**Background**

We make production cells for large composite parts and sell them through dealers, who install them and look after them. Customers lay loose fibre strand over big moulds, spray it with a water-based binder, and then lift the moulds away. They now use two machines for this. We need one floor-mounted six-axis industrial robot arm with an automatic tool changer and a first tool, a fibre-laying head.

**Goals**

- Carry 150 kg at the tool flange, with its centre 270 mm beyond the flange and 240 mm off its axis.
- Reach 2,700 mm from the upright axis to the wrist centre, all round the base without a dead sector.
- Turn the three main axes at 90°/s or more and the wrist axes at 150°/s or more.
- Work two shifts: slow laying, with fast transfers of about a second.
- Return to a taught point within ±0.2 mm.
- Feed a strand about 20 mm thick at 80 mm/s or more, and spray binder at 4 bar.
- Let a dealer's fitter change any motor on site, and reset any axis to zero with a dial gauge.
- Works cost below €32,000 without the cabinet.

**Constraints**

- 1,500 a year.
- At most 1,700 kg with floor fixings and head, for a two-tonne truck.
- Feet, fixings and base connections within 1.4 × 1.4 m of concrete floor.
- Tool flange to ISO 9409-1-125-6-M10.
- Supply from our cabinet: 400 V, six servo amplifiers.
- Mechanical stops on the three main axes that catch the arm at full speed and load.
- Motors, gears and electrics sealed to IP65, in halls up to 45 °C.
- We have machining, turning, grinding, sheet-metal, welding and assembly shops. Regular suppliers do casting of all kinds, forging, extrusion, moulding, gear cutting, heat treatment, coating and electronics.

The designer's answer:

**What 150 kg does at 2.7 m**

The load weighs 1,472 N. Its centre lies √(500² + 240²) = 555 mm from the wrist centre, so it asks 816 Nm of A4 and A5 and 353 Nm of A6. With the arm level and the load's centre swung furthest out, it puts 1,472 × 2.91 = 4.3 kNm on the shoulder, A2. The arm's own weight brings that to about 10 kNm, an estimate still to be tested.

**Choices that settle the layout**

| Choice | Taken | Rejected, and why |
|---|---|---|
| Reach | Shoulder 350 mm out, link 1,250, forearm 1,100 | Shoulder on the upright axis: the load's moment on A2 grows to 1,472 × 3.26 = 4.8 kNm |
| Help for A2 | Gas-loaded hydraulic cylinder | None: 10 kNm against the motor's 5.4. A counterweight 0.5 m behind the shoulder: 1,400 kg for the same 6.9 kNm |
| Wrist motors | Behind the elbow | At the wrist root: 42 kg moved 1.19 m forward adds 490 Nm to A3 |
| Reducers | Cycloidal | Planetary: each arc-minute of backlash is 0.79 mm at 2,700 mm |
| Floor plates | Four, 25 mm thick, about 77 kg together | One 1.2 m square: 283 kg, which takes 206 kg more of the mass limit |

**Holding up the shoulder**

The cylinder has a 63 mm bore and a 35 mm rod, so 2,155 mm² pulls. With the link level, the oil should stand at about 174 bar (to be tested): 37.5 kN on a lever of 184 mm gives 6.9 kNm. Two one-litre accumulators hold the nitrogen. Fast strokes in a hot hall raise the pressure. An end-stop crash may bring about 300 bar, so accumulators and bursting plug are rated 350.

**Six drives from two motor sizes**

Three 27 Nm motors drive the main axes and three 13 Nm motors the wrist. Two sizes serve the cost aim. Gearing efficiency is taken as 0.85.

| Axis | Ratio | Steady need, Nm | Motor holds, Nm | Reducer rating, Nm |
|---|---|---|---|---|
| A1 | 190 | none | 4,360 | 7,000 |
| A2 | 235 | 5,030 | 5,390 | 7,000 |
| A3 | 210 | 3,350 | 4,820 | 4,900 |
| A4, A5 | 119 | 850 | 1,310 | 1,400 |
| A6 | 89 | 350 | 980 | 1,000 |

The needs of A2 to A5 include estimated arm weights. Stretched level to the front, A2 needs 10 − 6.9 = 3.1 kNm. It needs most with the link arm about upright and the forearm stretched backward, where the cylinder pulls the wrong way: at 110 bar, 23.7 kN × 0.071 m = 1.68 kNm comes on top of the forearm's 3.35. For about a second the amplifiers allow 2.3 times the motor torque. A1 then has 10 kNm, which brings the load alone (150 × 3.26² = 1,590 kg m²) to 100°/s in 0.3 s. These peaks exceed the reducers' ratings, so their makers must confirm them for short moves. The fastest main motor is A2's: 100 / 6 × 235 = 3,920 rpm of its 4,500.

**Three drives through one forearm**

Nested tubes of 66, 51 and 35 mm outside diameter run from the rear motors to the wrist. The outer one turns the A4 reducer. The middle one reaches A5 through a mitre pair and a belt in one fork cheek. The inner one reaches A6 through a mitre pair, a belt in the other cheek and a second mitre pair. No motor cable has to cross the wrist. The A4 and A5 motors sit on slides with 3 mm of travel either way, which tension their belts.

**Stopping a column that turns more than once**

A1 covers 370°, so a fixed stop would block it. A dog on the turning reducer instead drags a loose ring round until its tab meets a buffer. A2, A3 and A5 have direct buffers. All are aluminium crush bodies, changed after a crash. On A1, 110 kN over 56 mm takes 6.2 kJ.

**Cables round the base**

Three tubes lie in the base as upright U-shaped loops and roll as A1 turns, bending on 123 to 132 mm. Two of them hold the motors' cables, the third the tool's bus, air and liquid. The connector box sits at the back, between the floor plates.

**Iron below, light alloy above**

The forearm's weight acts at the full lever, so its castings are aluminium. The link arm stays iron. The same section in aluminium would bend 2.3 times as far, and a thicker one would cost more.

| Pieces | Material | Process |
|---|---|---|
| Base, column, link arm | Ductile iron | Sand cast with cores, milled |
| Arm housing, wrist tube, fork, swing housing, cheek covers | Aluminium A356 | Sand cast, machined |
| Motor plate | Aluminium 6061-T6 | Laser-cut, milled |
| Bearing and root cartridges | Aluminium 6061-T6 | Turned |
| Belt pulleys | Aluminium 7075-T6 | Turned, grooves milled |
| Wrist shafts | 42CrMo4 | Turned, ground |
| Drive tubes | S355 | Precision tube, ends ground |
| A1 gears | 16MnCr5 | Hobbed, case-hardened |
| Cylinder barrel, gland | S355 | Honed tube; flame-cut plate, bored |
| Piston; rod | C45; 42CrMo4 | Turned; the rod ground and chromed |
| Stop dog, blocks, ring | 42CrMo4 | Milled; the ring laser-cut and ground |
| Floor plates; drum, belt covers | S355; DC01 | Laser-cut; the drum also rolled |
| Head plates; reel cheeks | Plywood; MDF | Laser-cut |

At 1,500 a year, patterns and core boxes pay. The hollow castings have rooms wider than their mouths, which sand cores leave and steel dies would not. Reducers, motors, bearings, mitre gears, belts, accumulators, friction shim and tool changer are bought.

**A head that can be knocked**

The changer is locked by springs and released by air, so lost air does not drop the tool. The head's two 6 mm plates carry a reel, rollers, a small drive and a spray lance. Plywood does that for less than aluminium, which the cost aim favours. The 42 mm feed roller at 280°/s gives 103 mm/s.

**Building and mending it**

1. Fit stop ring and cable shelf to the base, then lower on the column with its A1 reducer.
2. Fit the A1 motor, the A2 reducer and motor, and the link arm.
3. Build forearm and wrist on a bench, with the friction shim under the A3 reducer, slide in the drive tubes from behind, and mount the arm.
4. Slide the cylinder onto its tail pin, swing it up, pin it to the link arm and charge it.
5. Fit changer and head, lay the cables, close the drum, fill with oil and set the zeros.

Each axis has a cartridge for a dial gauge, whose pin finds a notch at zero. Motors unbolt from outside. Their brakes come off with them, so the arm must first be propped; no prop is in the model yet. Sharp plates can cut a fitter's hands, so the outlines of the flat metal ones are broken by 0.5 mm, at the cost of a little shop time. The drawings ask the same of all other edges within reach, among them those that milling leaves on the motor plate, under the slides and round their windows.

**Check against the brief**

| Target | Verdict |
|---|---|
| 150 kg at the given centre | To be tested. On estimated arm weights every motor holds it, but A2 has only 0.36 kNm in hand with the forearm stretched backward, and less in a hot hall. Before release this must be recalculated at 45 °C from weighed castings, and A2's motor enlarged if it falls short |
| Reach 2,700 mm | Met: 350 + 1,250 + 1,101 = 2,701 mm |
| All round | Met: 370° |
| 90 and 150°/s | Met by motors and gearing: slowest 100 and 170°/s. Whether A2 to A5 keep theirs under full load is to be tested |
| Two-shift duty | To be tested. At full speed A2's 5 kW leave about 45% of its holding torque, so fast level strokes draw on its peak. So do A3's (3.35 kNm against 2.4). Motor heating and reducer life over a shift must still be worked out |
| ±0.2 mm | To be tested |
| Feed; spray | Feed met: 103 mm/s. Spray to be tested: the valve is rated 6 bar, but the binder first passes about 2.8 m of hose with a 2 mm bore. Its pressure loss has to be calculated, and the bore widened if too little is left |
| Motor change, zeroing | To be tested. A6's motor brings its tube out and needs 1 m behind the arm |
| Works cost | Not costed. Served by two motor sizes, the iron link arm and plywood plates |
| 1,700 kg | Met by a first sum of the pieces, about 1,530 kg. That is over the budget of 1,335 kg, and still to be weighed |
| 1.4 × 1.4 m | Met: about 1.25 × 1.19 m |
| Tool flange | Met. Pilot and pin are both round, as the standard has them; their scatter, an estimated ±0.10 mm against ±0.03 of room, may make a changer hard to seat, so a flattened pin must replace the round one |
| Cabinet | Met in voltage and number: six 400 V motors. Power isn't shown: they are rated 22.5 kW together, the cabinet 14 kVA, so a fast transfer's draw needs a sum |
| Mechanical stops | To be tested. At 110°/s the margins would be thin: A1 would bring an estimated 5.9 kJ to 6.2, A2 5.7 to 5.9. Both axes are therefore limited to 100°/s, which cuts A1's to 5.9 × (100/110)² = 4.9 kJ. A2's falls to 5.0 at most: the arm's weight still adds up to 10 kNm × 44/232 = 1.9 over the buffer's stroke, and the other 3.8 shrink to 3.1. Fast transfers take slightly longer for it. A3's buffers take 110 kN × 35 mm = 3.9 kJ; what a crash brings them is yet to be estimated |
| IP65, 45 °C | Missed on the head: its circuit boards and plugs lie open near the spray, and need a sealed box, not yet in the model. The rest, and motor torque at 45 °C, to be tested |

Weak spots, both still open:

- A crash into the A3 stop puts 110 kN × 0.197 m = 21.7 kNm on a joint whose screws alone would hold about 15 by friction. A diamond-coated friction shim, 0.1 mm thick, therefore lies between reducer and arm housing. It must at least double that grip, to 30 kNm. A slip test with the joint's own screws must show this before release, as they press the shim only lightly. Until then the joint may slip in a crash, and must then be inspected and zeroed.
- In some wrist positions the head's hose arm ends A3 near 150° and A5 near 110°, short of the bare arm's 155° and 125°. The hose arm must be reshaped, or the controller's limits narrowed while the head is on.

design.py (build123d, millimetres) builds the pieces and their assembly, and ends with product, the parts list, where each made piece names the folder of its shop programs. Its other words: bodies: what moves as one, the first standing still; joins: how the copies of a body hold; joints: a tree, each at 0 in the pose drawn; after: joints that move first; stops: copies that meet at the end of a range; loops: pins that close a linkage; couples: gears, screws, belts and cables; followers: pushed along until they touch; springs: their two ends; cables: drawn only; order: each copy with the way it comes from, and how far; show: about six seconds of the product at work; stands: false if it is held, hung or bolted down; mounted: what a wall, door or bench holds; pushed: stays until it is moved on; carries: the load of its use; yearly: how many are made in a year; spec: the ratings, loads, sizes and flows of such a product; drives: what moves each axis; tools: tool points with their payload; harnesses: wires and cables with their ends, holds and runs, cut to length. Part 1 of 5:

FILE: design.py
"""Six-axis industrial arm, 150 kg at 2,700 mm, with a tool changer and a fibre-laying head."""
import math
from collections import defaultdict, namedtuple
from functools import cache

from build123d import *


# ---- Axes
A2_OUT, A2_UP, LINK_LENGTH, FOREARM_LENGTH, FOREARM_DROP, FLANGE_OUT = 350, 750, 1250, 1100, 55, 230
HEADING = -135
POSE = {"A1": 20, "A2": -95, "A3": 101, "A4": -47, "A5": 57, "A6": -55}
LIMITS = {"A1": (-185, 185), "A2": (-146, 0), "A3": (-119, 155), "A4": (-350, 350), "A5": (-125, 125), "A6": (-350, 350)}
SPEEDS = {"A1": 100, "A2": 100, "A3": 100, "A4": 170, "A5": 170, "A6": 238}  # at 110, the end stops of A1 and A2 would have only about 5% in hand
ZEROS = {"A1": 0, "A2": -90, "A3": 90, "A4": 0, "A5": 0, "A6": 0}  # where each gauge pin finds its notch

# ---- Fits and standards
PITCH = {3: 0.5, 4: 0.7, 5: 0.8, 6: 1, 8: 1.25, 10: 1.5, 12: 1.75, 16: 2, 20: 2.5, 24: 3}
FINE = 1.5  # pitch of ports, plugs and sockets
CLEAR = {3: 3.4, 4: 4.5, 5: 5.5, 6: 6.6, 8: 9, 10: 11, 12: 13.5, 16: 17.5, 24: 26}
CAP_HEAD = {3: (5.5, 2.5), 4: (7, 3), 5: (8.5, 4), 6: (10, 5), 8: (13, 6), 10: (16, 8), 12: (18, 10), 16: (24, 14)}  # ISO 4762: head, key
PLAY, TIGHT, LEAD_IN = 0.03, 0.04, 1  # on the radius: a spigot or hub that slips on, a pin or bush that is frozen in, a chamfer
BEARING_FIT, ALLOY_FIT = 0.012, 0.00035  # on the diameter: m5 on shafts and N7 in steel; as a share of it in light alloy, where retaining compound holds the ring above 50 C
# Both fits together take 18 to 22 microns of a bearing's play. Bearings pressed on both rings are therefore C4: 20 microns at least at bore 20, 23 at 30, 30 at 45.
BONDED, BOND_GAP = ("61810", "61813", "61819"), 0.06  # thin outer rings don't bear that fit, and are bonded in
GAP_SEALED = ("61810",)  # its rings turn against each other with the tubes of A4 and A5, too fast for seals that rub
STOCK, BLEND = 4, 8  # castings: left on for machining; radius where two forms meet
KEYS = {6: (6, 3.5, 2.8), 8: (7, 4, 3.3), 10: (8, 5, 3.3)}  # DIN 6885 by width: height, depth in shaft, depth in hub
KEY_WIDTH, KEY_LENGTH, KEY_SLIDE = 6, 16, 0.08  # a keyway that slides on is so much wider
DOWEL_D, DOWEL_LENGTH, PULL_DOWEL, DOWEL_FIT = 8, 20, 50, 0.01
DIAMOND_HEAD = (7.88, 1.6, 10)  # of the pin that clocks a piece about its spigot or round dowel: diameter, land, height


def on_x(x, y=0, z=0, way=1):
    return Plane((x, y, z), (0, 0, 1), (way, 0, 0))


def on_y(y, x=0, z=0, way=1):
    return Plane((x, y, z), (1, 0, 0), (0, way, 0))


def on_z(z, x=0, y=0, way=1):
    return Plane((x, y, z), (1, 0, 0), (0, 0, way))


def polar(radius, angle):
    return radius * math.cos(math.radians(angle)), radius * math.sin(math.radians(angle))


def radial(radius, angle, z=0):
    """A plane that looks away from the z axis, with its y along that axis."""
    return Plane((*polar(radius, angle), z), (*polar(1, angle + 90), 0), (*polar(1, angle), 0))


def ring(radius, count):
    """A bolt circle that straddles its plane's x axis."""
    return [polar(radius, (k + 0.5) * 360 / count) for k in range(count)]


def grid(a, b):
    return [(u, v) for u in (-a, a) for v in (-b, b)]


# A set of holes that go in against the normal of their face; seat is (diameter, height) of a counterbore above it, and pitch that of a fine thread.
Holes = namedtuple("Holes", "kind face spots d depth seat pitch", defaults=(None, None))
CENTRE = [(0, 0)]

# ---- Cycloidal reducers with their main bearings: z = 0 is the housing's face, the output looks along +z
Reducer = namedtuple("Reducer", "flange_r flange_t body_r length spigot_r spigot ring_r ring_n ring_m carrier_r out_r out_n out_m pilot_r ratio")
R1 = Reducer(240, 75, 195, 160, 150, 10, 219, 20, 16, 172, 142, 16, 16, 50, 95)
R2 = Reducer(215, 75, 170, 160, 150, 10, 195, 16, 16, 150, 122, 12, 16, 50, 235)
R3 = Reducer(180, 45, 140, 125, 110, 10, 162, 16, 12, 122, 97, 12, 16, 50, 210)
R4 = Reducer(116, 20, 94, 30, 92, 34, 104, 16, 8, 84, 68, 10, 10, 52.5, 119)
R5 = R4._replace(pilot_r=30)
R6 = Reducer(108, 17, 87, 43, 84, 29, 97, 20, 8, 76, 56, 12, 8, 30, 89)

# ---- Servomotors to IEC 60072 flanges, with brake and resolver
Motor = namedtuple("Motor", "side flange_t stator brake cap spigot_r bolt_r bolt shaft_r shaft key torque plug")
MAIN = Motor(190, 16, 170, 50, 58, 90, 107.5, 12, 16, 58, 10, 27, 40)
SMALL = Motor(142, 13, 135, 42, 52, 65, 82.5, 10, 12, 50, 8, 13, 23)
MOTOR_SPIGOT, SOCKET_OUT, SOCKET_APART = 3.5, 18, 22

# ---- Base frame and drum
FOOT_R, PAD_R, PAD_Z, ANCHOR_R, ANCHOR_HALF = 503, 538, 66, 494, 8.5
PAD_HALF, PAD_FILL = 16.5, [(426, 38), (440, 17), (494, 17), (492, 46), (449, 86), (426, 86)]  # the skirt is solid over each pad
CHANNEL_Z, CHANNEL_T, TABLE_Z = 25, 22, 325  # the channel's floor bends to 175 MPa under the 49 kN m of an emergency stop
BASE_SEAT_Z = TABLE_Z - R1.length
DRUM_LOW, DRUM_HIGH, DRUM_T, DRUM_ARC = (443, 118), (421, 320), 2, 160  # inner radius and height at its edges
BASE_SECTION = [(45, 128), (45, 169), (180, 169), (184, 160), (201, 160), (204, 243), (218, 243), (240, 150), (245, 52), (272, CHANNEL_Z), (400, CHANNEL_Z), (412, 42), (418, 150), (439.1, 150),
                (442.8, 116), (450, 114), (456, 92), (500, 48), (FOOT_R, 14), (490, 14), (487, 42), (447, 80), (436, 80), (432, 34), (411, CHANNEL_Z - CHANNEL_T), (262, CHANNEL_Z - CHANNEL_T), (225, 42), (220, 128)]
PORT_WALL_X, PORT_WALL_HALF, PORT_Z = -470, 148, 100  # the wall that carries the connector box
MEDIA_FOOT, MEDIA_LEAN, MEDIA_SIZE, MEDIA_T = radial(471, -153, 70), 2, (114, 30, 4), 5  # air and liquid enter the base here, apart from the connector box
MEDIA_FACE = Plane(MEDIA_FOOT.location * Rot(-MEDIA_LEAN, 0, 0) * Pos(0, 28))
# Three greased polyurethane tubes roll in the drum, each folded into a U with its cables loose inside: a motor cable of 14 bends on 100 to 115.
# Their lower strands lie on the channel's floor, and a shelf carries the upper ones over the stops
Conduit = namedtuple("Conduit", "bore outside height clamp", defaults=(34,))  # height: of its middle above a holder's foot; clamp: the holder's length
Loop = namedtuple("Loop", "side radius foot fold tube")  # foot, fold: the angles of its holder in the base, and of its U at the zero of A1
LOOPS = {"column loop": Loop(1, 292, 138, 32, Conduit(32, 43, 27, 24)), "arm loop": Loop(1, 342, 138, 32, Conduit(34, 45, 28, 24)), "tool loop": Loop(-1, 381, 125, 27, Conduit(20, 27, 19, 24))}
LOOP_MOVING, LOOP_OUT = 186, 258  # angles of their holders under and on the table
# A rib under the table and one on the channel's floor keep the two motor tubes in their lanes.
FENCE_R, FENCE_SECTION = 319, [(-9, -1), (-4, 4), (-3, 41), (-1.5, 43), (1.5, 43), (3, 41), (4, 26), (13, 9), (29, -1)]  # outward and height: the outer tube lies in a cove
TABLE_FENCES, FLOOR_FENCE = ((-96, -49), (-40, 160)), 100  # from and to, with a gap for the stud of the shoulder's post; so far to each side
LOOP_SLOTS = {1: (326, 96), -1: (381, 36)}  # in the table, by side: radius and width
SHELF_Z, SHELF_T, SHELF_RADII, SHELF_HALF = 255, 12, (275, 400), 59
DRUM_SCREW_Z, DRUM_HOLE, DRUM_SCREWS = 134, 7.5, (-70, -35, 0, 35, 70)
CORNERS = (45, 135, 225, 315)

# ---- Rotating column
TABLE_R, TABLE_TOP = 425, 343
TABLE_SECTION = [(0, 378), (0, 392), (150, 392, 1), (244, 370), (280, TABLE_TOP), (TABLE_R - 1, TABLE_TOP), (TABLE_R, 327, 0), (252, 327, 0), (241, 321, 0), (141, 321, 0), (138, 378)]
A1_MOTOR_X, A1_MOTOR_Z = -90, 396
SHOULDER_Y = 35
BARREL_SECTION = [(146, 31), (236, 31, 0), (252, 50), (250, 140, 1), (241, 212), (219, 262), (205, 262), (207, 248), (129, 248, 0), (129, 236, 0), (214, 234), (228, 206), (239, 140, 2), (236, 78), (146, 76, 0)]
BARREL_BOSS, RATING_PAD = on_z(A2_UP + 266, A2_OUT, 100), radial(255, -68, 136)
# Rows of a lofted body: place along it, the two spans across it, fullness (2 is an ellipse).
TROUGH_ROWS = [(338, -280, 296, -186, 214, 2.6), (450, -320, 350, -182, 206, 2.7), (590, -420, 470, -176, 208, 2.8), (760, -490, 480, -172, 212, 2.9), (1010, -510, 440, -170, 212, 3)]
TROUGH_WALL, NEAR_WALL = 14, 22  # the wall on the counterbalance's side takes its pull
TROUGH_ROOM = [(z, x0, x1, y0 + NEAR_WALL - TROUGH_WALL, y1, n) for z, x0, x1, y0, y1, n in TROUGH_ROWS]
TROUGH_EDGE = [(290, 966), (190, 900), (0, 775), (-230, 725), (-540, 770)]
TROUGH_LOW_EDGE = [(250, 520), (60, 578), (-120, 652), (-280, 735), (-400, 820)]
TAIL_STRUT, STRUT_Y, STRUT_T = [(110, 548), (-30, 600), (-180, 662), (-300, 698), (-430, 710)], -196, 20  # a rib from the cross beam down that wall
TAIL_SHELF = [(-270, -142), (-345, -75), (-368, 20), (-350, 115), (-290, 186)]  # ties the cross beam to both walls
CABLE_WINDOW, WINDOW_BEAD = (130, 66, 32, (-10, 455)), 18  # way of the cables to motors 1 and 2
RIBS = [[(190, 730), (-100, 605), (-520, 690)], [(270, 560), (0, 475), (-420, 515)]]
RIB_OUT = (30, 58)  # the ribs follow the trough, shifted so far
SHOULDER_WEB = [(50, 380), (200, 345), (285, 345), (335, 450), (450, 580), (150, 800)]
RIB_T = 13
TAIL_X, TAIL_Z, TAIL_R, BALANCER_Y, EYE_HALF = -440, 700, 45, -265, 20
TAIL_Y = BALANCER_Y + EYE_HALF + 0.5

# ---- Link arm: x along it, z toward its back
LINK_ROWS = [(-40, -350, -66, -196, 196, 3.4), (100, -386, -78, -184, 184, 3.4), (250, -406, -104, -158, 158, 3.4), (430, -415, -122, -137, 137, 3.4), (650, -408, -136, -125, 125, 3.4),
             (870, -378, -146, -122, 122, 3.4), (1060, -330, -151, -136, 136, 3.4), (1250, -278, -156, -166, 166, 3.4)]
LINK_WALL = 15
HUB_Y = SHOULDER_Y - R2.length
ELBOW_Y = -95
HEAD_Y = ELBOW_Y - R3.length
HUB_SECTION = [(0, 45), (207, 45), (208, 88), (212, 93), (208, 192), (0, 192)]  # radius, distance along -y
HUB_SEAM = [(204, 103), (214, 106), (214, 109), (204, 112)]
HEAD_SECTION = [(0, 145), (178, 145), (182, 215), (174, 292), (0, 292)]
HUB_HOLLOW = [(0, 30), (178, 30), (175, 130), (158, 130), (154, 121), (45, 121), (45, 162), (168, 162), (172, 198), (150, 215), (154, 460), (0, 460)]
HEAD_HOLLOW = [(0, 130), (148, 130), (145, 225), (130, 225), (126, 216), (45, 216), (45, 256), (126, 256), (134, 360), (0, 360)]
HOOD_EDGE = [(-80, -194), (-10, -194), (46, -345), (90, -470), (-80, -470)]
HEEL_X, HEEL_Z, HEEL_R, HEEL_Y = 40, 205, 55, -335
HEEL_SLOT = [(-190, 98), (50, 147), (280, 282), (280, 400), (-190, 400)]
LINK_BOSSES = [(230, -425), (880, -396)]
LINK_WINDOW = (1000, 130, 84)  # middle, length, width

# ---- Arm housing: x along the forearm
ARM_REAR_X, ARM_FRONT_X, ARM_FLANGE_R, ARM_BOLT_R, ARM_PILOT_R, A3_MOTOR_Y = -310, 270, 136, 123, 90, 105
ARM_ROWS = [(-314, -102, 102, -326, 216, 5), (-230, -102, 102, -318, 210, 5), (-110, -94, 96, -250, 184, 4), (10, -90, 94, -212, 158, 3.4), (130, -96, 98, -180, 100, 2.7), (244, -106, 106, -161, 51, 2)]
ARM_WALL, ARM_WEB_X = 13, -245
MOTOR_PITCH, PLATE_T, BELT_ROOM = 184, 16, (500, 150, 40)
PLATE_SPOTS, SLIDE_SPOTS = [*grid(60, 87), (0, 87), (0, -87)], grid(25, 85)
ARM_HOLDERS = [(205, -10, 96), (-200, 40, 214)]  # pads on top
BRACKET_PAD = (175, A3_MOTOR_Y, -60)
GRIP_SHIM_T = 0.1  # laid dry between the housing and the A3 reducer, whose screws alone would let the joint slip in a crash

# ---- Wrist: x along the forearm from the wrist centre, y along A5
TUBE_LENGTH, TUBE_SEAT_R = 480, 112.5
TUBE_SECTION = [(78, -12), (94, -12), (94, -4), (ARM_FLANGE_R, -4), (ARM_FLANGE_R, 22), (112, 22), (106, 60), (100, 330), (103, 400), (117, 440), (117, 484), (88, 484), (88, 430), (89, 330), (94, 60), (78, 20)]
TUBE_PADS = [on_x(114, 0, 100), on_x(-114, 0, 330, -1)]
FORK_REAR_X, CROSS_X, CHEEK_R, CHEEK_ROOT_R, CHEEK_RIM = -310, -224, 110, 85, 17
CHEEK_IN, CHEEK_PARTING, CHEEK_FLOOR, CHEEK_OUT, FORK_BOSS_Y = 112, 117, 130, 156, 90
ROOT_FLANGE = (176, 10)  # diameter and thickness: the ten screws of the A4 carrier clamp it against the fork
ROOT_ROWS = [(-314, -88, 88, -88, 88, 2), (-292, -106, 106, -85, 85, 2.3), (-262, -126, 126, -74, 74, 3), (-226, -127, 127, -61, 61, 4)]
CROTCH_R = 62
CROTCH_SECTION = [(0, -118), (82, -118), (82, -109), (CROTCH_R, -88), (CROTCH_R, 88), (82, 109), (82, 118), (0, 118)]
COVER_HEIGHT, COVER_WALL, COVER_EDGE = 32, 6, 22
SWING_R, SWING_NEAR, SWING_FAR, NOSE_R, NOSE_X, STRIKER_R = 121, 60, -108, 108, 155, 110
NOSE_BOSS = [(35, 110, 109, 20), (28, 114, 114, 8)]  # radius, place along the nose, height and depth
TOOL_FLANGE = (80, 32, 62.5, 40, 8)  # ISO 9409-1-125-6-M10: radius, thickness, bolt circle, pilot and its depth

# ---- End stops. A buffer is an aluminium crush body under a polyurethane cap, and is changed after a crash
BUFFER_R, BUFFER_STUD, A5_BUFFER_R, A5_BUFFER_Y = 18, 8, 72.5, 6  # the caps of the A5 buffers stand so far from the cross shafts, and aside from the nose's bosses
Buffer = namedtuple("Buffer", "length stroke kilonewtons radius", defaults=(BUFFER_R,))
# They stop their axes from full speed and load, with rotors, shafts and gears. Those of A2 are thicker, as they also catch the falling arm.
BUFFERS = {"A1": Buffer(86, 56, 110), "A2": Buffer(67, 44, 135, 20), "A3": Buffer(55, 35, 110), "A5": Buffer(17, 11, 65)}
A5_BUFFER_SEAT = [(-33, 0), (33, 0), (48, 10), (-48, 10)]  # a flat across the crotch, which leaves those bosses room over the whole stroke
STOP_BLOCK, STOP_SUNK, STOP_SCREWS_APART, BUFFER_UP = (80, 40, 43), 8, 27, 25  # a block stands in a pocket of its reducer's rim, whose flank takes the blow
STOP_ROOM = 0.3  # between the flanks that hold a block or the dog, less than their screws have in their holes
A2_BLOCKS, A3_BLOCK, OVERRUN = (90, 315), 22.5, 1.5  # angles round the reducers; degrees past a limit at which a lug meets its buffer
A2_LUG, A3_LUG = (sum(A2_BLOCKS) + sum(LIMITS["A2"])) / 2, A3_BLOCK + 180 - sum(LIMITS["A3"]) / 2
LUG_SECTION = [(6, -37), (50, -37), (50, 8), (-12, 60), (-12, 3), (6, 3)]  # out from the reducer's rim, and along its axis
LUG_ROOT = ([(44, 4), (44, 30), (-14, 90), (-14, 4)], 20)  # the lug of A2 stands on a root that is so much wider at each side
# A1 turns more than once round: a dog on its reducer takes a loose ring along by its tab, which meets a buffer of the base 1.6 degrees past either limit.
TRAIL_SEAT_R, TRAIL_R, TRAIL_T, TAB_R, TAB_HALF = 214, 242, 24.2, 309, 7.5
TRAIL_ROOM, TRAIL_PLAY = 1.3, 0.8  # over the ring, which is ground flat on both faces, and round its seat
TRAIL_Z = TABLE_Z - R1.flange_t - TRAIL_T - TRAIL_ROOM
# The dog is a segment let into the reducer's flange under four of its screws. The buffer's 125 kN at the finger put 56 MPa on the recess's flank.
DOG_R, DOG_HALF, DOG_T, DOG_NOSE = R1.body_r + 3, 125, 43, 50  # inner radius, half length, thickness, half width of the nose's root
FINGER_SIZE, FINGER_X, FINGER_HEIGHT = (24, 40, 3), 257, 27
A1_LUG, A1_LUG_SPAN = 30.5, (66, 136)  # each lug lies beside a line so many degrees from the base's back, from and to
A1_LUG_SECTION = [(230, 100), (320, 201), (320, SHELF_Z), (273, SHELF_Z), (273, 217), (212, 217), (212, 150), (230, 150)]
TRAIL_TURN = A1_LUG - TAB_HALF - math.degrees(math.atan2(BUFFERS["A1"].length - A1_LUG_SPAN[0], TAB_R - 2 * BUFFER_R))

# ---- Mastering: a dial gauge on a cartridge presses its pin onto the other link, where it dips into a notch at the axis's zero
GAUGE_REACH, GAUGE_STROKE, GAUGE_SPRING, NOTCH = 29, 2.5, (0.6, 6.5, 12), 2  # from the cartridge's seat to the track; wire, outside and fitted length
A1_GAUGE_R, A1_MARK = 412, 16
A1_TRACK = Plane((-A1_GAUGE_R, 0, TABLE_TOP - GAUGE_REACH), (0, 1, 0), (0, 0, 1))

# ---- Wrist drive line
BEARINGS = {"6004": (20, 42, 12), "6804": (20, 32, 7), "6206": (30, 62, 16), "61909": (45, 68, 12), "61810": (50, 65, 7), "61813": (65, 85, 10), "61819": (95, 120, 13)}
BORE_CLIPS = {42: (44.5, 1.75), 62: (65, 2), 68: (71, 2.5)}  # DIN 472 by bore: groove, thickness
SEAL_WIDTH, SEAL_DEPTH = 8, 6
CARTRIDGE_R, CARTRIDGE_BOLT_R, SLEEVE_BOLT_R, CARTRIDGE_FLANGE = 47.5, 56, 38, 8
MOUNTING, MITRE_SCREW_Z = 60, 54  # from a mitre pair's apex to its bearings, and to its set screws
GEAR_ROOM = [(0, 140), (CARTRIDGE_R - 3, 140), (CARTRIDGE_R - 3, 72), (CARTRIDGE_R + 3, 68), (CARTRIDGE_R + 3, 36), (38, 22)]  # its waist backs the buffers of A5
BEVEL_MODULE, SMALL_BEVEL, LARGE_BEVEL = 2.5, (20, 10, 19.5), (36, 12, 38.5)  # teeth, face width, front of the hub
BELT_PITCH, BELT_WIDTH, BELT_BACK, WRIST_TEETH, REAR_TEETH = 8, 20, 2.2, 22, 36  # HTD 8M
IDLER_THROW, IDLER_AT, BELT_SHIFT = 6, (CROSS_X / 2, 10), 3  # a toothed eccentric idler inside a wrist belt lifts one span by 4 to 16; a rear belt's motor slides so far either way
GROOVES = {WRIST_TEETH: (3.3, 2.7, 11, 0.9), REAR_TEETH: (3.6, 2.6, 7, 1)}  # ISO 13050 H8M by teeth: depth, root radius, flank angle, tip radius
PULLEY_RIM, PULLEY_FACE = 2, 22
SPUR_MODULE, SPUR_TEETH, SPUR_WIDTH, SPUR_BACKLASH = 3, (20, 40), 28, 0.2


def tip_radius(teeth):
    return round(teeth * BELT_PITCH / math.tau - 0.69, 2)


# ---- Counterbalance: x from its rear pivot toward the heel
BORE_D, ROD_D, BARREL_D, CYLINDER_BOLT_R = 63, 35, 102, 41.5
FOOT_X, BARREL_X, GLAND_X, GLAND_T = 58, 80, 443, 55  # the piston is 6 short of the gland when the forward buffer of A2 is crushed flat
ACCUMULATOR_OUT, ACCUMULATOR_R, BALANCER_BAR = 118, 64, 300
ROD_END_LENGTH, ROD_LENGTH, PISTON_LENGTH = 75, 394, 30  # the rod's lead-in stays outside the wiper at dead centre
BUSH_CLOSES = 2 * TIGHT + 0.02  # a bush is so much over size until it is pressed in

# ---- Connector box, dress pack
BOX_SIZE, BOX_DEPTH, BOX_WALL, LID_T = (280, 296), 170, 7, 5
Gasket = namedtuple("Gasket", "free fitted spacer hole")  # closed-cell foam, squeezed by a third against the spacers that it holds round its screws
LID_GASKET, PORT_GASKET = Gasket(3, 2, 9, 8.6), Gasket(10, 7, 14, 13.4)
BOX_CORNER, BOX_POST, BOX_FILLET = 14, 15, 6
BOARD_SIZE, BOARD_AT, BOARD_Z, BOARD_SPOTS = (110, 200), (45, 0), 18, [*grid(49, 94), (49, 0), (-49, 0)]
TOOTHED_WASHER = (6.4, 11, 0.7)
MOTOR_CONDUIT, DRESS_CONDUIT, WRIST_LINE = Conduit(34, 45, 38), Conduit(46, 61, 60), Conduit(11, 11, 42, 20)
MOTOR_BUNDLE_D, A2_BUNDLE = 41, Conduit(21, 21, 30)  # in spiral wrap: all motor and resolver cables, and those of A2
POSTS = (130, 72)
BRACKET_T, BRACKET_X, BRACKET_FOOT = 6, 138, (90, 200)
BRACKET_OUTLINE = [(124, 60), (212, 40), (212, -120), (330, -120), (330, -205), (212, -205), (212, -280), (124, -280)]
VALVE_AT, VALVE_SIZE = (272, -165), (64, 100, 50)

# ---- Tool changer and fibre head: x out of the flange
MASTER_LENGTH, CHANGER_LENGTH, CHANGER_FLAT = 68, 125, 94
UNION_RING, UNION_MIDDLE = (146, 168, 19, 62), 32  # the changer's standing ring: bore, diameter, from x, to x
STAY_T, STAY_WIDTH, STAY_SLOT, STAY_SCREWS = 3, 30, 17, [(30, 0), (51, 0)]
TOOL_TURN = 120  # from the flange's locating pin to the reel
HEAD_HALF, PLY_T, HEAD_BLOCK = 32, 6, (140, 200, 105)  # block: from x, to x, half height
REEL_AT, REEL_R, REEL_HALF, CHEEK_T, CORE_R = (312, 190), 106, 24, 3, 35
ROLLER_AT, ROLLER_R, FEED_MOTOR_AT, FEED_PULLEYS = (438, 93), 21, (378, 98), (19, 10)
HEAD_OUTLINE = [(176, 116), (176, -118), (252, -124), (290, -108), (328, -120), (380, -56), (474, 96), (446, 130), (380, 112), (342, 146), (336, 214), (294, 216), (282, 160), (248, 128), (220, 133)]
PINCH_AT, PINCH_TYRE = (411, 54), (22, 58, 40)  # bore, diameter, width: the foam presses the sliver onto the feed roller
SPACER_SPOTS = [REEL_AT, PINCH_AT, (381, 2), (322, -91), (233, -91), (231, 31), (269, -33), (375, -33)]
BLOCK_SPOTS = [(188, z) for z in (-90, 0, 90)]
CONTROLLER_AT, DRIVER_AT = (266, 82), (276, 14)
LANCE_VALVE_AT, LANCE_D, LANCE_WALL, LANCE_THREAD, LANCE_RUN, LANCE_BEND = (440, 86), 10, 2, 22, (180, 200), (17, 100)  # so thin a lance bears 30 N at its tip; a knock bends it, and it unscrews
HOSE_ARM_T, HOSE_ARM_HOLDERS = 12, [(-20, -225, -76), (90, 60, 92), (190, 255, 45)]  # holders: x, z, heading
HOSE_ARM_OUTLINE = [(-50, -205), (-36, -256), (124, -200), (124, 116), (226, 252), (190, 288), (70, 130), (70, -162)]


# ---- Holes of the castings
def earth_holes(face, spots):
    """Each in a spot face that is kept free of paint."""
    return Holes("tap", face, spots, 6, 12, (22, 2))


ANCHOR_HOLES = Holes("through", on_z(PAD_Z - 4), [polar(ANCHOR_R, c + s * ANCHOR_HALF) for c in CORNERS for s in (-1, 1)], CLEAR[24], PAD_Z, (50, 52))
BASE_LOCATING_HOLES = Holes("ream through", on_z(PAD_Z), [polar(ANCHOR_R, c) for c in CORNERS], 16, PAD_Z)
BASE_PIN_HOLES = Holes("through", on_z(56), [polar(472, a) for a in (0, 90)], 20, 44, (44, 66))
BASE_CARRIER_HOLES = Holes("through", on_z(130, way=-1), ring(R1.out_r, R1.out_n), CLEAR[16], 36, (28, 4))
BASE_DOWEL = Holes("ream", on_z(BASE_SEAT_Z), [(R1.out_r - 40, 0)], DOWEL_D, 11)
BASE_HOLDER_HOLES = Holes("tap through", on_z(CHANNEL_Z - CHANNEL_T, way=-1), [polar(loop.radius, -loop.side * loop.foot) for loop in LOOPS.values()], 12, CHANNEL_T + 1)
BASE_SHELF_HOLES = Holes("tap", on_z(SHELF_Z), [polar(297, s * a) for a in (126, 133) for s in (1, -1)], 6, 13)
BASE_DRAINS = Holes("through", on_z(CHANNEL_Z), ring(365, 8), CLEAR[6], CHANNEL_T + 1)
BOX_SCREW_HOLES = Holes("tap", on_x(PORT_WALL_X, 0, 175, -1), grid(105, 115), 8, 14)
BASE_MEDIA_HOLES = Holes("through", MEDIA_FACE, [(x, 0) for x in (28, 0, -28)], 24, 62)
MEDIA_SCREW_HOLES = Holes("tap", MEDIA_FACE, [(-49, 0), (49, 0)], 6, 13)
BASE_EARTH_HOLES = earth_holes(on_z(CHANNEL_Z - 1.5), [polar(382, a) for a in (120, 150)])
BASE_BUFFER_HOLES = [Holes("tap", Plane(Rot(0, 0, s * (180 - A1_LUG)) * on_y(-s * A1_LUG_SPAN[0], TAB_R - BUFFER_R, TRAIL_Z + TRAIL_T / 2, s).location), CENTRE, BUFFER_STUD, 10) for s in (1, -1)]

COLUMN_A1_HOLES = Holes("tap", on_z(TABLE_Z, way=-1), ring(R1.ring_r, R1.ring_n), 16, 30)
COLUMN_A1_DOWEL = Holes("ream", on_z(TABLE_Z, way=-1), [(R1.ring_r, 0)], DOWEL_D, 11)
COLUMN_A2_HOLES = Holes("tap", on_y(SHOULDER_Y, A2_OUT, A2_UP, -1), ring(R2.ring_r, R2.ring_n), 16, 29)
COLUMN_A2_DOWEL = Holes("ream", COLUMN_A2_HOLES.face, [(R2.ring_r, 0)], DOWEL_D, 11)
COLUMN_MOTOR_HOLES = Holes("tap through", on_z(A1_MOTOR_Z, A1_MOTOR_X), [s for s in ring(MAIN.bolt_r, 4) if s[0] > 0], 12, 19)
COLUMN_MOTOR_BLIND = Holes("tap", on_z(A1_MOTOR_Z, A1_MOTOR_X), [s for s in ring(MAIN.bolt_r, 4) if s[0] < 0], 12, 23)
DRESS_R, DRESS_ANGLES = 404, (95, 48, -12)
COLUMN_LOOP_OUT, ARM_LOOP_OUT, SHOULDER_POST = polar(300, LOOP_OUT), polar(354, LOOP_OUT), (230, -225)
TABLE_HOLDERS = [*(polar(loop.radius, loop.side * LOOP_MOVING) for loop in LOOPS.values()), COLUMN_LOOP_OUT, ARM_LOOP_OUT, SHOULDER_POST, *(polar(DRESS_R, a) for a in DRESS_ANGLES)]
COLUMN_HOLDER_HOLES = Holes("tap through", on_z(TABLE_Z + 2, way=-1), [(x, -y) for x, y in TABLE_HOLDERS], 12, 17)
COLUMN_TABLE_HOLES = Holes("through", on_z(TABLE_TOP), [polar(410, a) for a in (*range(56, 81, 12), *range(108, 133, 12), *range(228, 337, 12))], CLEAR[6], 17)  # for the milling fixture
COLUMN_RIM_HOLE = Holes("tap", on_z(738, -220, 208), CENTRE, 12, 16)
COLUMN_GAUGE_HOLE = Holes("tap through", A1_TRACK.offset(GAUGE_REACH), CENTRE, 12, 17)
PLUG_D, PLUG_LENGTH = 12, 8  # taper plugs to DIN 906
COLUMN_OIL_HOLE = Holes("tap through", on_z(392, 75, -60), CENTRE, PLUG_D, 15, pitch=FINE)
COLUMN_EARTH_HOLES = earth_holes(on_z(TABLE_TOP - 1.5), [polar(398, a) for a in (282, 234)])._replace(kind="tap through", depth=16)
PIN_R, TAIL_BORE, HEEL_BORE = 20, 80, 116

LINK_A2_HOLES = Holes("through", on_y(-160, way=-1), ring(R2.out_r, R2.out_n), CLEAR[16], 36, (28, 4))
LINK_A3_HOLES = Holes("through", on_y(-254, LINK_LENGTH, way=-1), ring(R3.out_r, R3.out_n), CLEAR[16], 35, (28, 4))
LINK_A2_DOWEL = Holes("ream", on_y(HUB_Y), [(R2.out_r - 40, 0)], DOWEL_D, 11)
LINK_A3_DOWEL = Holes("ream", on_y(HEAD_Y, LINK_LENGTH), [(R3.out_r, 0)], DOWEL_D, 11)
LINK_BOSS_HOLES = [Holes("tap", on_y(y, x, way=-1), CENTRE, 12, 18, (50, 5)) for x, y in LINK_BOSSES]
LINK_POST_HOLES = [Holes("tap", on_y(y, x, z, -1), CENTRE, 12, 18, (28, 4)) for x, y, z in ((62, -160, -50), (LINK_LENGTH - 68, -254, 0))]
LINK_FIXTURE_HOLES = [Holes("through", on_y(y + STOCK, x), [polar(radius, a) for a in (75, 125, 235, 285)], CLEAR[6], 43) for x, y, radius in ((0, HUB_Y, 68), (LINK_LENGTH, HEAD_Y, 68))]  # for the milling fixture
LINK_FIXTURE_SEATS = [holes._replace(kind="blind", d=16, depth=12) for holes in LINK_FIXTURE_HOLES]
HEEL_HOLES = Holes("tap", on_y(HEEL_Y, HEEL_X, HEEL_Z, -1), ring(31, 3), 8, 18)
LINK_EARTH_HOLES = [earth_holes(on_y(-161, way=-1), [(-8, 88)]), earth_holes(on_y(-255, LINK_LENGTH, way=-1), [polar(67, 100)])]

ARM_A3_HOLES = Holes("tap", on_y(ELBOW_Y + GRIP_SHIM_T, way=-1), ring(R3.ring_r, R3.ring_n), 12, 27)
ARM_A3_DOWEL = Holes("ream", ARM_A3_HOLES.face, [(R3.ring_r, 0)], DOWEL_D, 11)
ARM_MOTOR_HOLES = Holes("tap", on_y(A3_MOTOR_Y), ring(MAIN.bolt_r, 4), 12, 27)
ARM_FIXTURE_HOLES = Holes("through", ARM_MOTOR_HOLES.face.offset(STOCK), ring(75, 8), CLEAR[6], 41)  # for the milling fixture
ARM_FIXTURE_SEATS = ARM_FIXTURE_HOLES._replace(kind="blind", d=16, depth=16)
ARM_WEB_HOLES = Holes("through", on_x(ARM_WEB_X, 0, -FOREARM_DROP, -1), grid(60, 20) + grid(46, 44), CLEAR[6], 21)  # for the milling fixture
ARM_FRONT_HOLES = Holes("tap", on_x(ARM_FRONT_X, 0, -FOREARM_DROP), ring(ARM_BOLT_R, 20), 10, 25.5)
ARM_FRONT_DOWEL = Holes("ream", ARM_FRONT_HOLES.face, [(ARM_BOLT_R, 0)], DOWEL_D, 11)
ARM_REAR_HOLES = Holes("tap", on_x(ARM_REAR_X, 0, -FOREARM_DROP, -1), PLATE_SPOTS + [(x + s * MOTOR_PITCH, y) for s in (1, -1) for x, y in SLIDE_SPOTS], 8, 21)
ARM_REAR_DOWELS = Holes("ream", ARM_REAR_HOLES.face, [(30, 87), (-30, -87)], DOWEL_D, 11)
ARM_HOLDER_HOLES = [Holes("tap", on_z(z, x, y), CENTRE, 12, 17) for x, y, z in ARM_HOLDERS]
ARM_EARTH_HOLE = earth_holes(on_y(A3_MOTOR_Y - 1), [(-112, 0)])
ARM_BRACKET_HOLES = Holes("tap", on_y(BRACKET_PAD[1], BRACKET_PAD[0], BRACKET_PAD[2]), [(0, -25), (0, 25)], 8, 16)

TUBE_REAR_HOLES = Holes("through", on_z(20), ring(ARM_BOLT_R, 20), CLEAR[10], 21)
TUBE_REAR_DOWEL = Holes("ream", on_z(0, way=-1), ARM_FRONT_DOWEL.spots, DOWEL_D, 11)
TUBE_FRONT_HOLES = Holes("tap", on_z(TUBE_LENGTH), ring(R4.ring_r, R4.ring_n), 8, 22)
TUBE_FRONT_DOWEL = Holes("ream", TUBE_FRONT_HOLES.face, [(R4.ring_r, 0)], DOWEL_D, 11)
TUBE_HOLDER_HOLES = [Holes("tap through", TUBE_PADS[0], CENTRE, 12, 23), Holes("tap", TUBE_PADS[1], CENTRE, 12, 15)]

FORK_REAR_HOLES = Holes("tap", on_x(FORK_REAR_X, way=-1), ring(R4.out_r, R4.out_n), 10, 23)
FORK_REAR_DOWEL = Holes("ream", FORK_REAR_HOLES.face, [(R4.out_r, 0)], DOWEL_D, 11)
COVER_SPOTS = [*(polar(CHEEK_R - 9, a) for a in range(-88, 89, 44)), (CROSS_X / 2 - 10, 88), (CROSS_X / 2 - 10, -88), *((CROSS_X + x, z) for x, z in (polar(CHEEK_ROOT_R - 9, a) for a in (105, 180, 255)))]
FORK_COVER_HOLES = [Holes("tap", on_y(s * CHEEK_OUT, way=s), COVER_SPOTS, 6, 17) for s in (1, -1)]
FORK_CARTRIDGE_HOLES = [Holes("tap", on_y(s * CHEEK_FLOOR, x, way=s), ring(r, 4), 6, 13.5) for s, x, r in ((1, CROSS_X, CARTRIDGE_BOLT_R), (1, 0, SLEEVE_BOLT_R), (-1, CROSS_X, CARTRIDGE_BOLT_R), (-1, 0, CARTRIDGE_BOLT_R))]
FORK_IDLER_HOLES = [Holes("tap through", on_y(s * CHEEK_FLOOR, way=s), [(IDLER_AT[0] - IDLER_THROW, IDLER_AT[1])], 8, CHEEK_FLOOR - CHEEK_IN + 1) for s in (1, -1)]
FORK_HOLDER_HOLE = Holes("tap", on_z(-86, -245, way=-1), CENTRE, 12, 14)
FORK_CARRIER_HOLES = Holes("through", on_y(CHEEK_FLOOR), ring(R5.out_r, R5.out_n), CLEAR[10], CHEEK_FLOOR - FORK_BOSS_Y + 1)
FORK_CARRIER_DOWEL = FORK_CARRIER_HOLES._replace(kind="ream through", spots=[(R5.out_r, 0)], d=DOWEL_D)
CROTCH = on_y(0, CROSS_X)
FORK_BUFFER_HOLES = [Holes("tap", Plane(CROTCH.location * radial(A5_BUFFER_R - BUFFERS["A5"].length, s * 36, s * A5_BUFFER_Y).location), CENTRE, BUFFER_STUD, 10) for s in (1, -1)]
FORK_OIL_HOLES = Holes("tap through", on_x(CROSS_X + CROTCH_R), [(0, 40), (0, -40)], PLUG_D, 15, pitch=FINE)
FORK_FIXTURE_HOLES = [Holes("tap through", on_y(s * CHEEK_FLOOR, way=s), [(x, side * z) for x, z in ((-88, 68), (-150, 55)) for side in (1, -1)], PLUG_D, CHEEK_FLOOR - CHEEK_IN + 1, pitch=FINE) for s in (1, -1)]  # plugged after milling
SWING_A5_HOLES = Holes("tap", on_y(SWING_NEAR), ring(R5.ring_r, R5.ring_n), 8, 22)
SWING_A5_DOWEL = Holes("ream", SWING_A5_HOLES.face, [(-R5.ring_r, 0)], DOWEL_D, 11)
SWING_A6_HOLES = Holes("tap", on_x(NOSE_X), ring(R6.ring_r, R6.ring_n), 8, 20)
SWING_A6_DOWEL = Holes("ream", SWING_A6_HOLES.face, [(-R6.ring_r, 0)], DOWEL_D, 11)
A6_SEAT_X, A6_BEARING_X, A6_RELIEF = NOSE_X - R6.spigot - 1, 104, (22, 30)  # floor of the reducer's seat, shoulder of the bearing; radius and depth of the way to the inner bearing
SWING_OIL_WAYS = Holes("through", on_x(A6_SEAT_X), [(50, 0), (-50, 0)], 8, 43)  # the mitre gears share the oil of the A6 reducer
SWING_OIL_HOLE = Holes("tap through", on_x(-SWING_R - 2, -28, way=-1), CENTRE, PLUG_D, 25, pitch=FINE)
SWING_FIXTURE_HOLES = Holes("tap through", on_y(SWING_FAR, way=-1), ring(80, 4), PLUG_D, 26, pitch=FINE)  # plugged after milling


# ---- Features that several pieces share
def outline(points, radius=0):
    """A closed outline whose corners are rounded by radius, or by as much as their sides allow; a point's third number is a radius of its own."""
    corners, radii = zip(*((Vector(x, y), own[0] if own else radius) for x, y, *own in points))
    if not radius:
        return Face(Wire.make_polygon(corners))
    arcs = []
    for before, corner, after, radius in zip(corners[-1:] + corners, corners, corners[1:] + corners[:1], radii):
        a, b = (before - corner).normalized(), (after - corner).normalized()
        half = math.radians(a.get_angle(b)) / 2
        leg = min(radius / math.tan(half) ** 0.5 if half < 1.3 else 6 * radius, 0.45 * (before - corner).length, 0.45 * (after - corner).length) * (corner.X != 0)
        arcs.append((corner + a * leg, corner + (a + b).normalized() * leg * (1 - math.sin(half)) / math.cos(half), corner + b * leg))
    edges = [Edge.make_three_point_arc(*arc) for arc in arcs if arc[0] != arc[2]]
    return Face(Wire(edges + [Edge.make_line(a[2], b[0]) for a, b in zip(arcs, arcs[1:] + arcs[:1])]))


def turned(section, plane=Plane.XY, mode=Mode.ADD, radius=0):
    """Revolves a section of (radius, height) points about the plane's normal."""
    revolve(Plane(plane.origin, plane.x_dir, -plane.y_dir) * outline(section, radius), Axis(plane.origin, plane.z_dir), mode=mode)


def rod(radius, start, end, plane=Plane.XY, mode=Mode.ADD):
    with Locations(plane.offset((start + end) / 2)):
        Cylinder(radius, abs(end - start), mode=mode)


def boss(radius, depth, plane, rise=0, draft=1 / 16):
    """A cast boss with draft and a rounded edge, from the plane down into the body."""
    turned([(0, rise), (radius, rise), (radius + depth * draft, -depth), (0, -depth)], plane, radius=2)


def prism(face, plane, start, end, mode=Mode.ADD):
    extrude(plane.offset(start) * face, end - start, dir=plane.z_dir, mode=mode)


def hexagon(flats):
    return outline([polar(flats / math.sqrt(3), 60 * k) for k in range(6)])


def oblong(a, b, radius=0, at=(0, 0)):
    with BuildSketch() as sketch, Locations(at):
        RectangleRounded(a, b, radius) if radius else Rectangle(a, b)
    return sketch.face()


def pear(first_r, second_r, apart):
    """Two circles on the x axis, the second at -apart, with their common tangents."""
    angle = 90 + math.degrees(math.asin((first_r - second_r) / apart))
    (ax, ay), (bx, by) = polar(first_r, angle), polar(second_r, angle)
    with BuildSketch() as sketch:
        with BuildLine():
            ThreePointArc((ax, -ay), (first_r, 0), (ax, ay))
            Line((ax, ay), (bx - apart, by))
            ThreePointArc((bx - apart, by), (-apart - second_r, 0), (bx - apart, -by))
            Line((bx - apart, -by), (ax, -ay))
        make_face()
    return sketch.face()


def under_curve(curve, *rest):
    """An outline of one smooth curve, closed by straight lines through the other points."""
    with BuildSketch() as sketch:
        with BuildLine():
            Spline(*curve)
            Polyline(curve[-1], *rest, curve[0])
        make_face()
    return sketch.face()


def band(curve, thickness):
    """A rib's section: a smooth curve and the same curve lower down."""
    lower = [(x, z - thickness) for x, z in curve]
    with BuildSketch() as sketch:
        with BuildLine():
            Spline(*curve)
            Spline(*lower)
            Line(curve[0], lower[0])
            Line(curve[-1], lower[-1])
        make_face()
    return sketch.face()


def section(u0, u1, v0, v1, fullness):
    """A rounded section between an ellipse and a rectangle."""
    reach = lambda angle: sum(abs(c) ** fullness for c in polar(1, angle)) ** (-1 / fullness)
    points = [((u0 + u1 + (u1 - u0) * u) / 2, (v0 + v1 + (v1 - v0) * v) / 2, 0) for u, v in (polar(reach(a), a) for a in range(45, 405, 15))]
    return Face(Wire([Edge.make_spline([Vector(p) for p in points], periodic=True, parameters=list(range(len(points) + 1)))]))


def lofted(rows, plane, wall=0, mode=Mode.ADD):
    """Lofts the rows along the plane's normal; with a wall it gives the room inside, which runs out at both ends."""
    past = {0: -bool(wall), len(rows) - 1: bool(wall)}
    loft([plane.offset(at + past.get(k, 0)) * section(u0 + wall, u1 - wall, v0 + wall, v1 - wall, n) for k, (at, u0, u1, v0, v1, n) in enumerate(rows)], mode=mode)


def bore(radius, depth, plane):
    """A machined seat with its lead-in."""
    turned([(0, STOCK), (radius + LEAD_IN, STOCK), (radius + LEAD_IN, 0), (radius, -LEAD_IN), (radius, -depth), (0, -depth)], plane, Mode.SUBTRACT)


def alloy_seat(d):
    return round(d * (1 - ALLOY_FIT), 3)


def bearing_seat(name):
    _, d, width = BEARINGS[name]
    return (d + BOND_GAP if name in BONDED else alloy_seat(d)) / 2, width


def clip_groove(d, z):
    """For the circlip that holds a bearing which ends at z."""
    groove, thickness = BORE_CLIPS[d]
    return -groove, z, z + thickness + 0.1


def notch(track, length):
    """The V of a zero mark, along its plane's y."""
    prism(outline([(0, -NOTCH), (NOTCH + 1, 1), (-NOTCH - 1, 1)]), Plane(track.origin, track.x_dir, -track.y_dir), -length / 2, length / 2, Mode.SUBTRACT)


def sector(section, plane, *flanks):
    """The part of a turned ring that lies behind all its flanks."""
    with BuildPart() as lug:
        turned(section, plane, radius=4)
        for flank in flanks:
            split(bisect_by=flank, keep=Keep.BOTTOM)
    return lug.part


def fence(z, rise, start, stop):
    """A rib round the first axis, which stands (1) or hangs (-1); its ends slope."""
    corners = [(FENCE_R + out, z + rise * height) for out, height in FENCE_SECTION]
    with BuildPart() as rib:
        revolve(Plane.XZ.rotated((0, 0, start)) * outline(corners), Axis.Z, stop - start)
        for angle, along in ((start, 1), (stop, -1)):
            slope = outline([(along * u, rise * v) for u, v in ((-1, -2), (25, 50), (-1, 50))])
            prism(slope, Plane((0, 0, z), polar(1, angle + 90), polar(1, angle)), FENCE_R - 40, FENCE_R + 40, Mode.SUBTRACT)
    return rib.part


def faced(radius, plane, height=STOCK + 1):
    rod(radius, 0, height, plane, Mode.SUBTRACT)


def break_edges(plate):
    """Of a flat piece, round both its faces, so that they cut no hands; round holes are left as drilled."""
    ends = plate.edges().group_by(Axis.Z)
    chamfer([edge for edge in (*ends[0], *ends[-1]) if not edge.is_closed], EDGE)


def pitch_of(holes):
    return holes.pitch or PITCH[holes.d]


def pilot_hole(holes):
    """Diameter and depth of the drill that goes before a tap or reamer."""
    if holes.kind == "tap":
        return round(holes.d - pitch_of(holes) + 0.001, 1), holes.depth + 2 * pitch_of(holes)
    return (holes.d - 0.15, holes.depth + 1) if holes.kind == "ream" else (holes.d, holes.depth)


def head_seats(holes):
    """They sink the heads of a milling fixture's screws below the face that is cut."""
    return holes._replace(kind="blind", d=16, depth=5)


def places(holes):
    return [holes.face.location * Pos(*spot) for spot in holes.spots]


def drilled(*sets):
    for holes in sets:
        r = holes.d / 2
        top = [(0, holes.seat[1]), (holes.seat[0] / 2, holes.seat[1]), (holes.seat[0] / 2, 0)] if holes.seat else [(0, 0)]
        end = [(r, -holes.depth), (0, -holes.depth)]
        if "through" not in holes.kind:
            d, depth = pilot_hole(holes)
            end = [*([(r, -holes.depth), (d / 2, -holes.depth), (d / 2, -depth)] if holes.kind == "tap" else [(r, -depth)]), (0, -depth - d / 2 * math.tan(math.radians(31 if holes.kind == "blind" else 20)))]
        cutter = Solid.revolve(Plane.XZ * outline([*top, (r, 0), *end]), 360, Axis.Z)
        with Locations(*places(holes)):
            add(cutter, mode=Mode.SUBTRACT)


# ---- Castings: each as it leaves the foundry, then as machined
def drum_face(angle, out=0):
    """The drum's inner face at a screw, or a face parallel to it."""
    lean = math.atan2(DRUM_LOW[0] - DRUM_HIGH[0], DRUM_HIGH[1] - DRUM_LOW[1])
    radius = DRUM_LOW[0] - (DRUM_SCREW_Z - DRUM_LOW[1]) * math.tan(lean)
    return Plane((*polar(radius, angle), DRUM_SCREW_Z), (*polar(1, angle + 90), 0), (*polar(math.cos(lean), angle), math.sin(lean))).offset(out)


DRUM_MIDDLES = (DRUM_ARC / 2 + 0.1, -DRUM_ARC / 2 - 0.1)
BASE_DRUM_HOLES = [Holes("tap", drum_face(middle + a), CENTRE, 6, 12) for middle in DRUM_MIDDLES for a in DRUM_SCREWS]

@cache
def base_casting():
    with BuildPart() as casting:
        turned(BASE_SECTION, radius=5)
        add(fence(CHANNEL_Z, 1, -FLOOR_FENCE, FLOOR_FENCE))
        for corner in CORNERS:
            plane = Plane.XY.rotated((0, 0, corner))
            loft([plane.offset(z) * oblong(106 - 2 * less, 260 - 6 * less, 46 - less, (PAD_R - 53, 0)) for z, less in ((-STOCK, 1), (16, 0), (PAD_Z - 6, 5), (PAD_Z, 8))], ruled=True)
            revolve(Plane.XZ.rotated((0, 0, corner - PAD_HALF)) * outline(PAD_FILL), Axis.Z, 2 * PAD_HALF)
        for x, y in BASE_PIN_HOLES.spots:
            boss(19, 46, on_z(14, x, y, -1))
        prism(outline([(PORT_WALL_X, -PORT_WALL_HALF), (-408, -PORT_WALL_HALF), (-440, -70), (-440, 70), (-408, PORT_WALL_HALF), (PORT_WALL_X, PORT_WALL_HALF)], 6), Plane.XY, 14, DRUM_HIGH[1])
        prism(oblong(400, 400), on_x(PORT_WALL_X, 0, 100, -1), 0, 60, Mode.SUBTRACT)
        prism(oblong(84, 190, 30), on_x(PORT_WALL_X, 0, PORT_Z), -1, 85, Mode.SUBTRACT)  # cable port
        for holes in BASE_BUFFER_HOLES:
            add(sector(A1_LUG_SECTION, Plane.XY, holes.face, -holes.face.offset(A1_LUG_SPAN[0] - A1_LUG_SPAN[1]), Plane.YZ))
        extrude(Plane(MEDIA_FOOT.origin, MEDIA_FOOT.z_dir, (0, 0, 1)) * oblong(32, MEDIA_SIZE[0] + 10, 4, (-16, 0)), 43.5, taper=MEDIA_LEAN)
        prism(oblong(30, 46, 6, (0, 13.5)), A1_TRACK, -14, -3)  # ledge and boss of the zero mark
        prism(oblong(A1_MARK, A1_MARK, 4), A1_TRACK, -3, 3)
    return casting.part


def make_base():
    with BuildPart() as base:
        add(base_casting())
        faced(PAD_R + 50, on_z(0, way=-1))
        faced(190, on_z(BASE_SEAT_Z))
        bore(R1.pilot_r, 12, on_z(BASE_SEAT_Z))
        turned([(TRAIL_SEAT_R, 0), (TRAIL_R, 0), (TRAIL_R, TRAIL_T), (TRAIL_SEAT_R, TRAIL_T)], on_z(TRAIL_Z), Mode.SUBTRACT)
        faced(A1_MARK, A1_TRACK)
        notch(A1_TRACK, A1_MARK + 2)
        drilled(ANCHOR_HOLES, BASE_LOCATING_HOLES, BASE_PIN_HOLES, BASE_SHELF_HOLES, BASE_CARRIER_HOLES, BASE_DOWEL, BASE_HOLDER_HOLES, BASE_DRAINS, BOX_SCREW_HOLES, *BASE_DRUM_HOLES, *BASE_BUFFER_HOLES,
                BASE_MEDIA_HOLES, MEDIA_SCREW_HOLES, BASE_EARTH_HOLES)
    return base.part


SIDE = Plane.XZ  # sketches in x and z, extruded along -y
SHOULDER = on_y(0, A2_OUT, A2_UP)
TAIL = on_y(TAIL_Y, TAIL_X, TAIL_Z, -1)


def loop_slot(side):
    """Where the cable loops come up through the table."""
    radius, width = LOOP_SLOTS[side]
    with BuildSketch() as sketch:
        SlotArc(Edge.make_three_point_arc(*(polar(radius, side * a) for a in (204, 222, 240))), width)
    return sketch.face()


def cable_window(more=0):
    length, height, corner, middle = CABLE_WINDOW
    return oblong(length + 2 * more, height + 2 * more, corner + more, middle)


def column_ribs():
    with BuildPart() as ribs:
        for curve in RIBS:
            prism(band(curve, RIB_T + 1), SIDE, -300, -20)
        prism(band([(x, z + 20) for x, z in TROUGH_EDGE], RIB_T + 24), SIDE, -300, -20)
        lofted(TROUGH_ROWS, on_z(0, *RIB_OUT), mode=Mode.INTERSECT)
    return ribs.part


def trim_trough():
    """Cuts the trough down to its rim, and lower on the side where the link arm swings."""
    prism(under_curve(TROUGH_EDGE, (-540, 1100), (620, 1100), (620, 760), (290, 760)), SIDE, -320, 320, Mode.SUBTRACT)
    prism(under_curve(TROUGH_LOW_EDGE, (-400, 1100), (620, 1100), (620, 400), (330, 400)), SIDE, -SHOULDER_Y - 10, 320, Mode.SUBTRACT)
    rod(290, -320, SHOULDER_Y + 10, SHOULDER, Mode.SUBTRACT)


@cache
def column_casting():
    with BuildPart() as casting:
        lofted(TROUGH_ROWS, Plane.XY)
        add(column_ribs())
        prism(outline([(160, 338), (190, 338), (505, 580), (476, 580)]), SIDE, -228, -60)  # web under the barrel
        prism(band(TAIL_STRUT, STRUT_T), SIDE, 0, -STRUT_Y)
        prism(cable_window(WINDOW_BEAD), SIDE, 0, -STRUT_Y)
        lofted(TROUGH_ROOM, Plane.XY, TROUGH_WALL, Mode.SUBTRACT)
        prism(under_curve(TAIL_SHELF, (TAIL_X, 172), (TAIL_X, -70), (-370, -100)), Plane.XY, TAIL_Z - 12, TAIL_Z + 4)
        trim_trough()
        prism(cable_window(), SIDE, 120, 220, Mode.SUBTRACT)
        boss(19, 36, COLUMN_RIM_HOLE.face)
        prism(outline(SHOULDER_WEB), SIDE, -SHOULDER_Y - 32, -SHOULDER_Y - 14)
        turned([(0, STOCK), (TAIL_R, STOCK, 0), (TAIL_R + 2, -34), (60, -70, 0.8), (60, -130, 0), (51, -220), (51, -425, 0), (0, -425)], TAIL, radius=5)  # cross beam of the counterbalance
        turned([(0, 10), (PIN_R - STOCK, 10), (PIN_R - STOCK, -TAIL_BORE - 4), (37, -TAIL_BORE - 16), (37, -470), (0, -470)], TAIL, Mode.SUBTRACT, 3)
        turned([(0, BARREL_SECTION[0][1]), *BARREL_SECTION[1:6], (0, BARREL_SECTION[5][1])], SHOULDER, radius=6)
        boss(34, 24, BARREL_BOSS)
        prism(oblong(64, 132, 6), Plane(SHOULDER.location * RATING_PAD.location), -20, 0)
        turned([(0, 0), (146, 0), *BARREL_SECTION[:6:-1], (203, 290), (0, 290)], SHOULDER, Mode.SUBTRACT, 5)
        turned(TABLE_SECTION, radius=5)
        for arc in TABLE_FENCES:
            add(fence(TABLE_Z + 2, -1, *arc))
        prism(oblong(204, 204, 24, (A1_MOTOR_X, 0)), Plane.XY, 380, A1_MOTOR_Z + STOCK)
        for x, y in COLUMN_MOTOR_BLIND.spots:
            boss(24, 18, on_z(385, A1_MOTOR_X + x, y))
        rod(42, 370, 410, on_z(0, A1_MOTOR_X), Mode.SUBTRACT)
        for side in (1, -1):
            prism(loop_slot(side), Plane.XY, TABLE_Z, TABLE_TOP + 1, Mode.SUBTRACT)
    return casting.part


def make_column():
    with BuildPart() as column:
        add(column_casting())
        faced(255, COLUMN_A1_HOLES.face)
        bore(R1.spigot_r, R1.spigot + 1, COLUMN_A1_HOLES.face)
        faced(255, COLUMN_A2_HOLES.face)
        bore(R2.spigot_r, R2.spigot + 1, COLUMN_A2_HOLES.face)
        faced(140, COLUMN_MOTOR_HOLES.face)
        bore(MAIN.spigot_r, 5, COLUMN_MOTOR_HOLES.face)
        faced(TAIL_R + 5, TAIL)
        bore(PIN_R, TAIL_BORE, TAIL)
        drilled(COLUMN_A1_HOLES, COLUMN_A1_DOWEL, COLUMN_A2_HOLES, COLUMN_A2_DOWEL, COLUMN_MOTOR_HOLES, COLUMN_MOTOR_BLIND, COLUMN_HOLDER_HOLES, COLUMN_RIM_HOLE, COLUMN_TABLE_HOLES,
                COLUMN_GAUGE_HOLE, COLUMN_OIL_HOLE, COLUMN_EARTH_HOLES)
    return column.part


HUB, HEAD = on_y(0, way=-1), on_y(0, LINK_LENGTH, way=-1)


def stop_lug(plane, r, rim, angle, apart, gap, form=LUG_SECTION):
    """It rides over its reducer's rim, is so many degrees apart from a block at the axis's limit, and meets a buffer that fills the gap squarely."""
    section = [(r.flange_r + out, rim + along) for out, along in form]
    frames = [plane.location * Rot(0, 0, angle + side * (apart - OVERRUN)) * on_y(-side * (STOP_BLOCK[0] / 2 + gap), way=side).location for side in (1, -1)]
    return sector(section, plane, *map(Plane, frames))


@cache
def link_casting():
    with BuildPart() as casting:
        lofted(LINK_ROWS, Plane.YZ)
        for x, y in LINK_BOSSES:
            boss(19, 45, on_y(y, x, way=-1), 3)
            fillet(casting.edges(Select.NEW), BLEND)
        lofted(LINK_ROWS, Plane.YZ, LINK_WALL, Mode.SUBTRACT)
        prism(outline(HOOD_EDGE), Plane.XY, -250, 250, Mode.SUBTRACT)
        prism(oblong(LINK_WINDOW[1], LINK_WINDOW[2], 40, (LINK_WINDOW[0], 0)), SIDE, 270, 420, Mode.SUBTRACT)
        turned(HUB_SECTION, HUB, radius=7)
        turned(HEAD_SECTION, HEAD, radius=12)
        fillet(casting.edges(Select.NEW), BLEND)
        prism(pear(HEEL_R, 20, 125), Plane((HEEL_X, 0, HEEL_Z), (-13, 0, 6), (0, -1, 0)), 180, -HEEL_Y - 4)
        boss(44, 14, HEEL_HOLES.face, 3)
        prism(outline(HEEL_SLOT, 12), SIDE, -BALANCER_Y - EYE_HALF - 1.5, -BALANCER_Y + EYE_HALF + 1.5, Mode.SUBTRACT)
        for form, wider in ((LUG_SECTION, 0), LUG_ROOT):
            add(stop_lug(HUB, R2, HUB_SECTION[0][1], A2_LUG, A2_LUG - LIMITS["A2"][1] - A2_BLOCKS[0], BUFFERS["A2"].length - wider, form))
        add(stop_lug(HEAD, R3, HEAD_SECTION[0][1], A3_LUG, A3_LUG + LIMITS["A3"][0] - A3_BLOCK, BUFFERS["A3"].length))
        prism(oblong(56, 22, 10), Plane((0, -136, 0), (12, 0, -5), (-5, 0, -12)), 200, 222)  # pad for the zero mark
        turned(HUB_SEAM, HUB)
        turned(HUB_HOLLOW, HUB, Mode.SUBTRACT, 4)
        turned(HEAD_HOLLOW, HEAD, Mode.SUBTRACT, 4)
    return casting.part
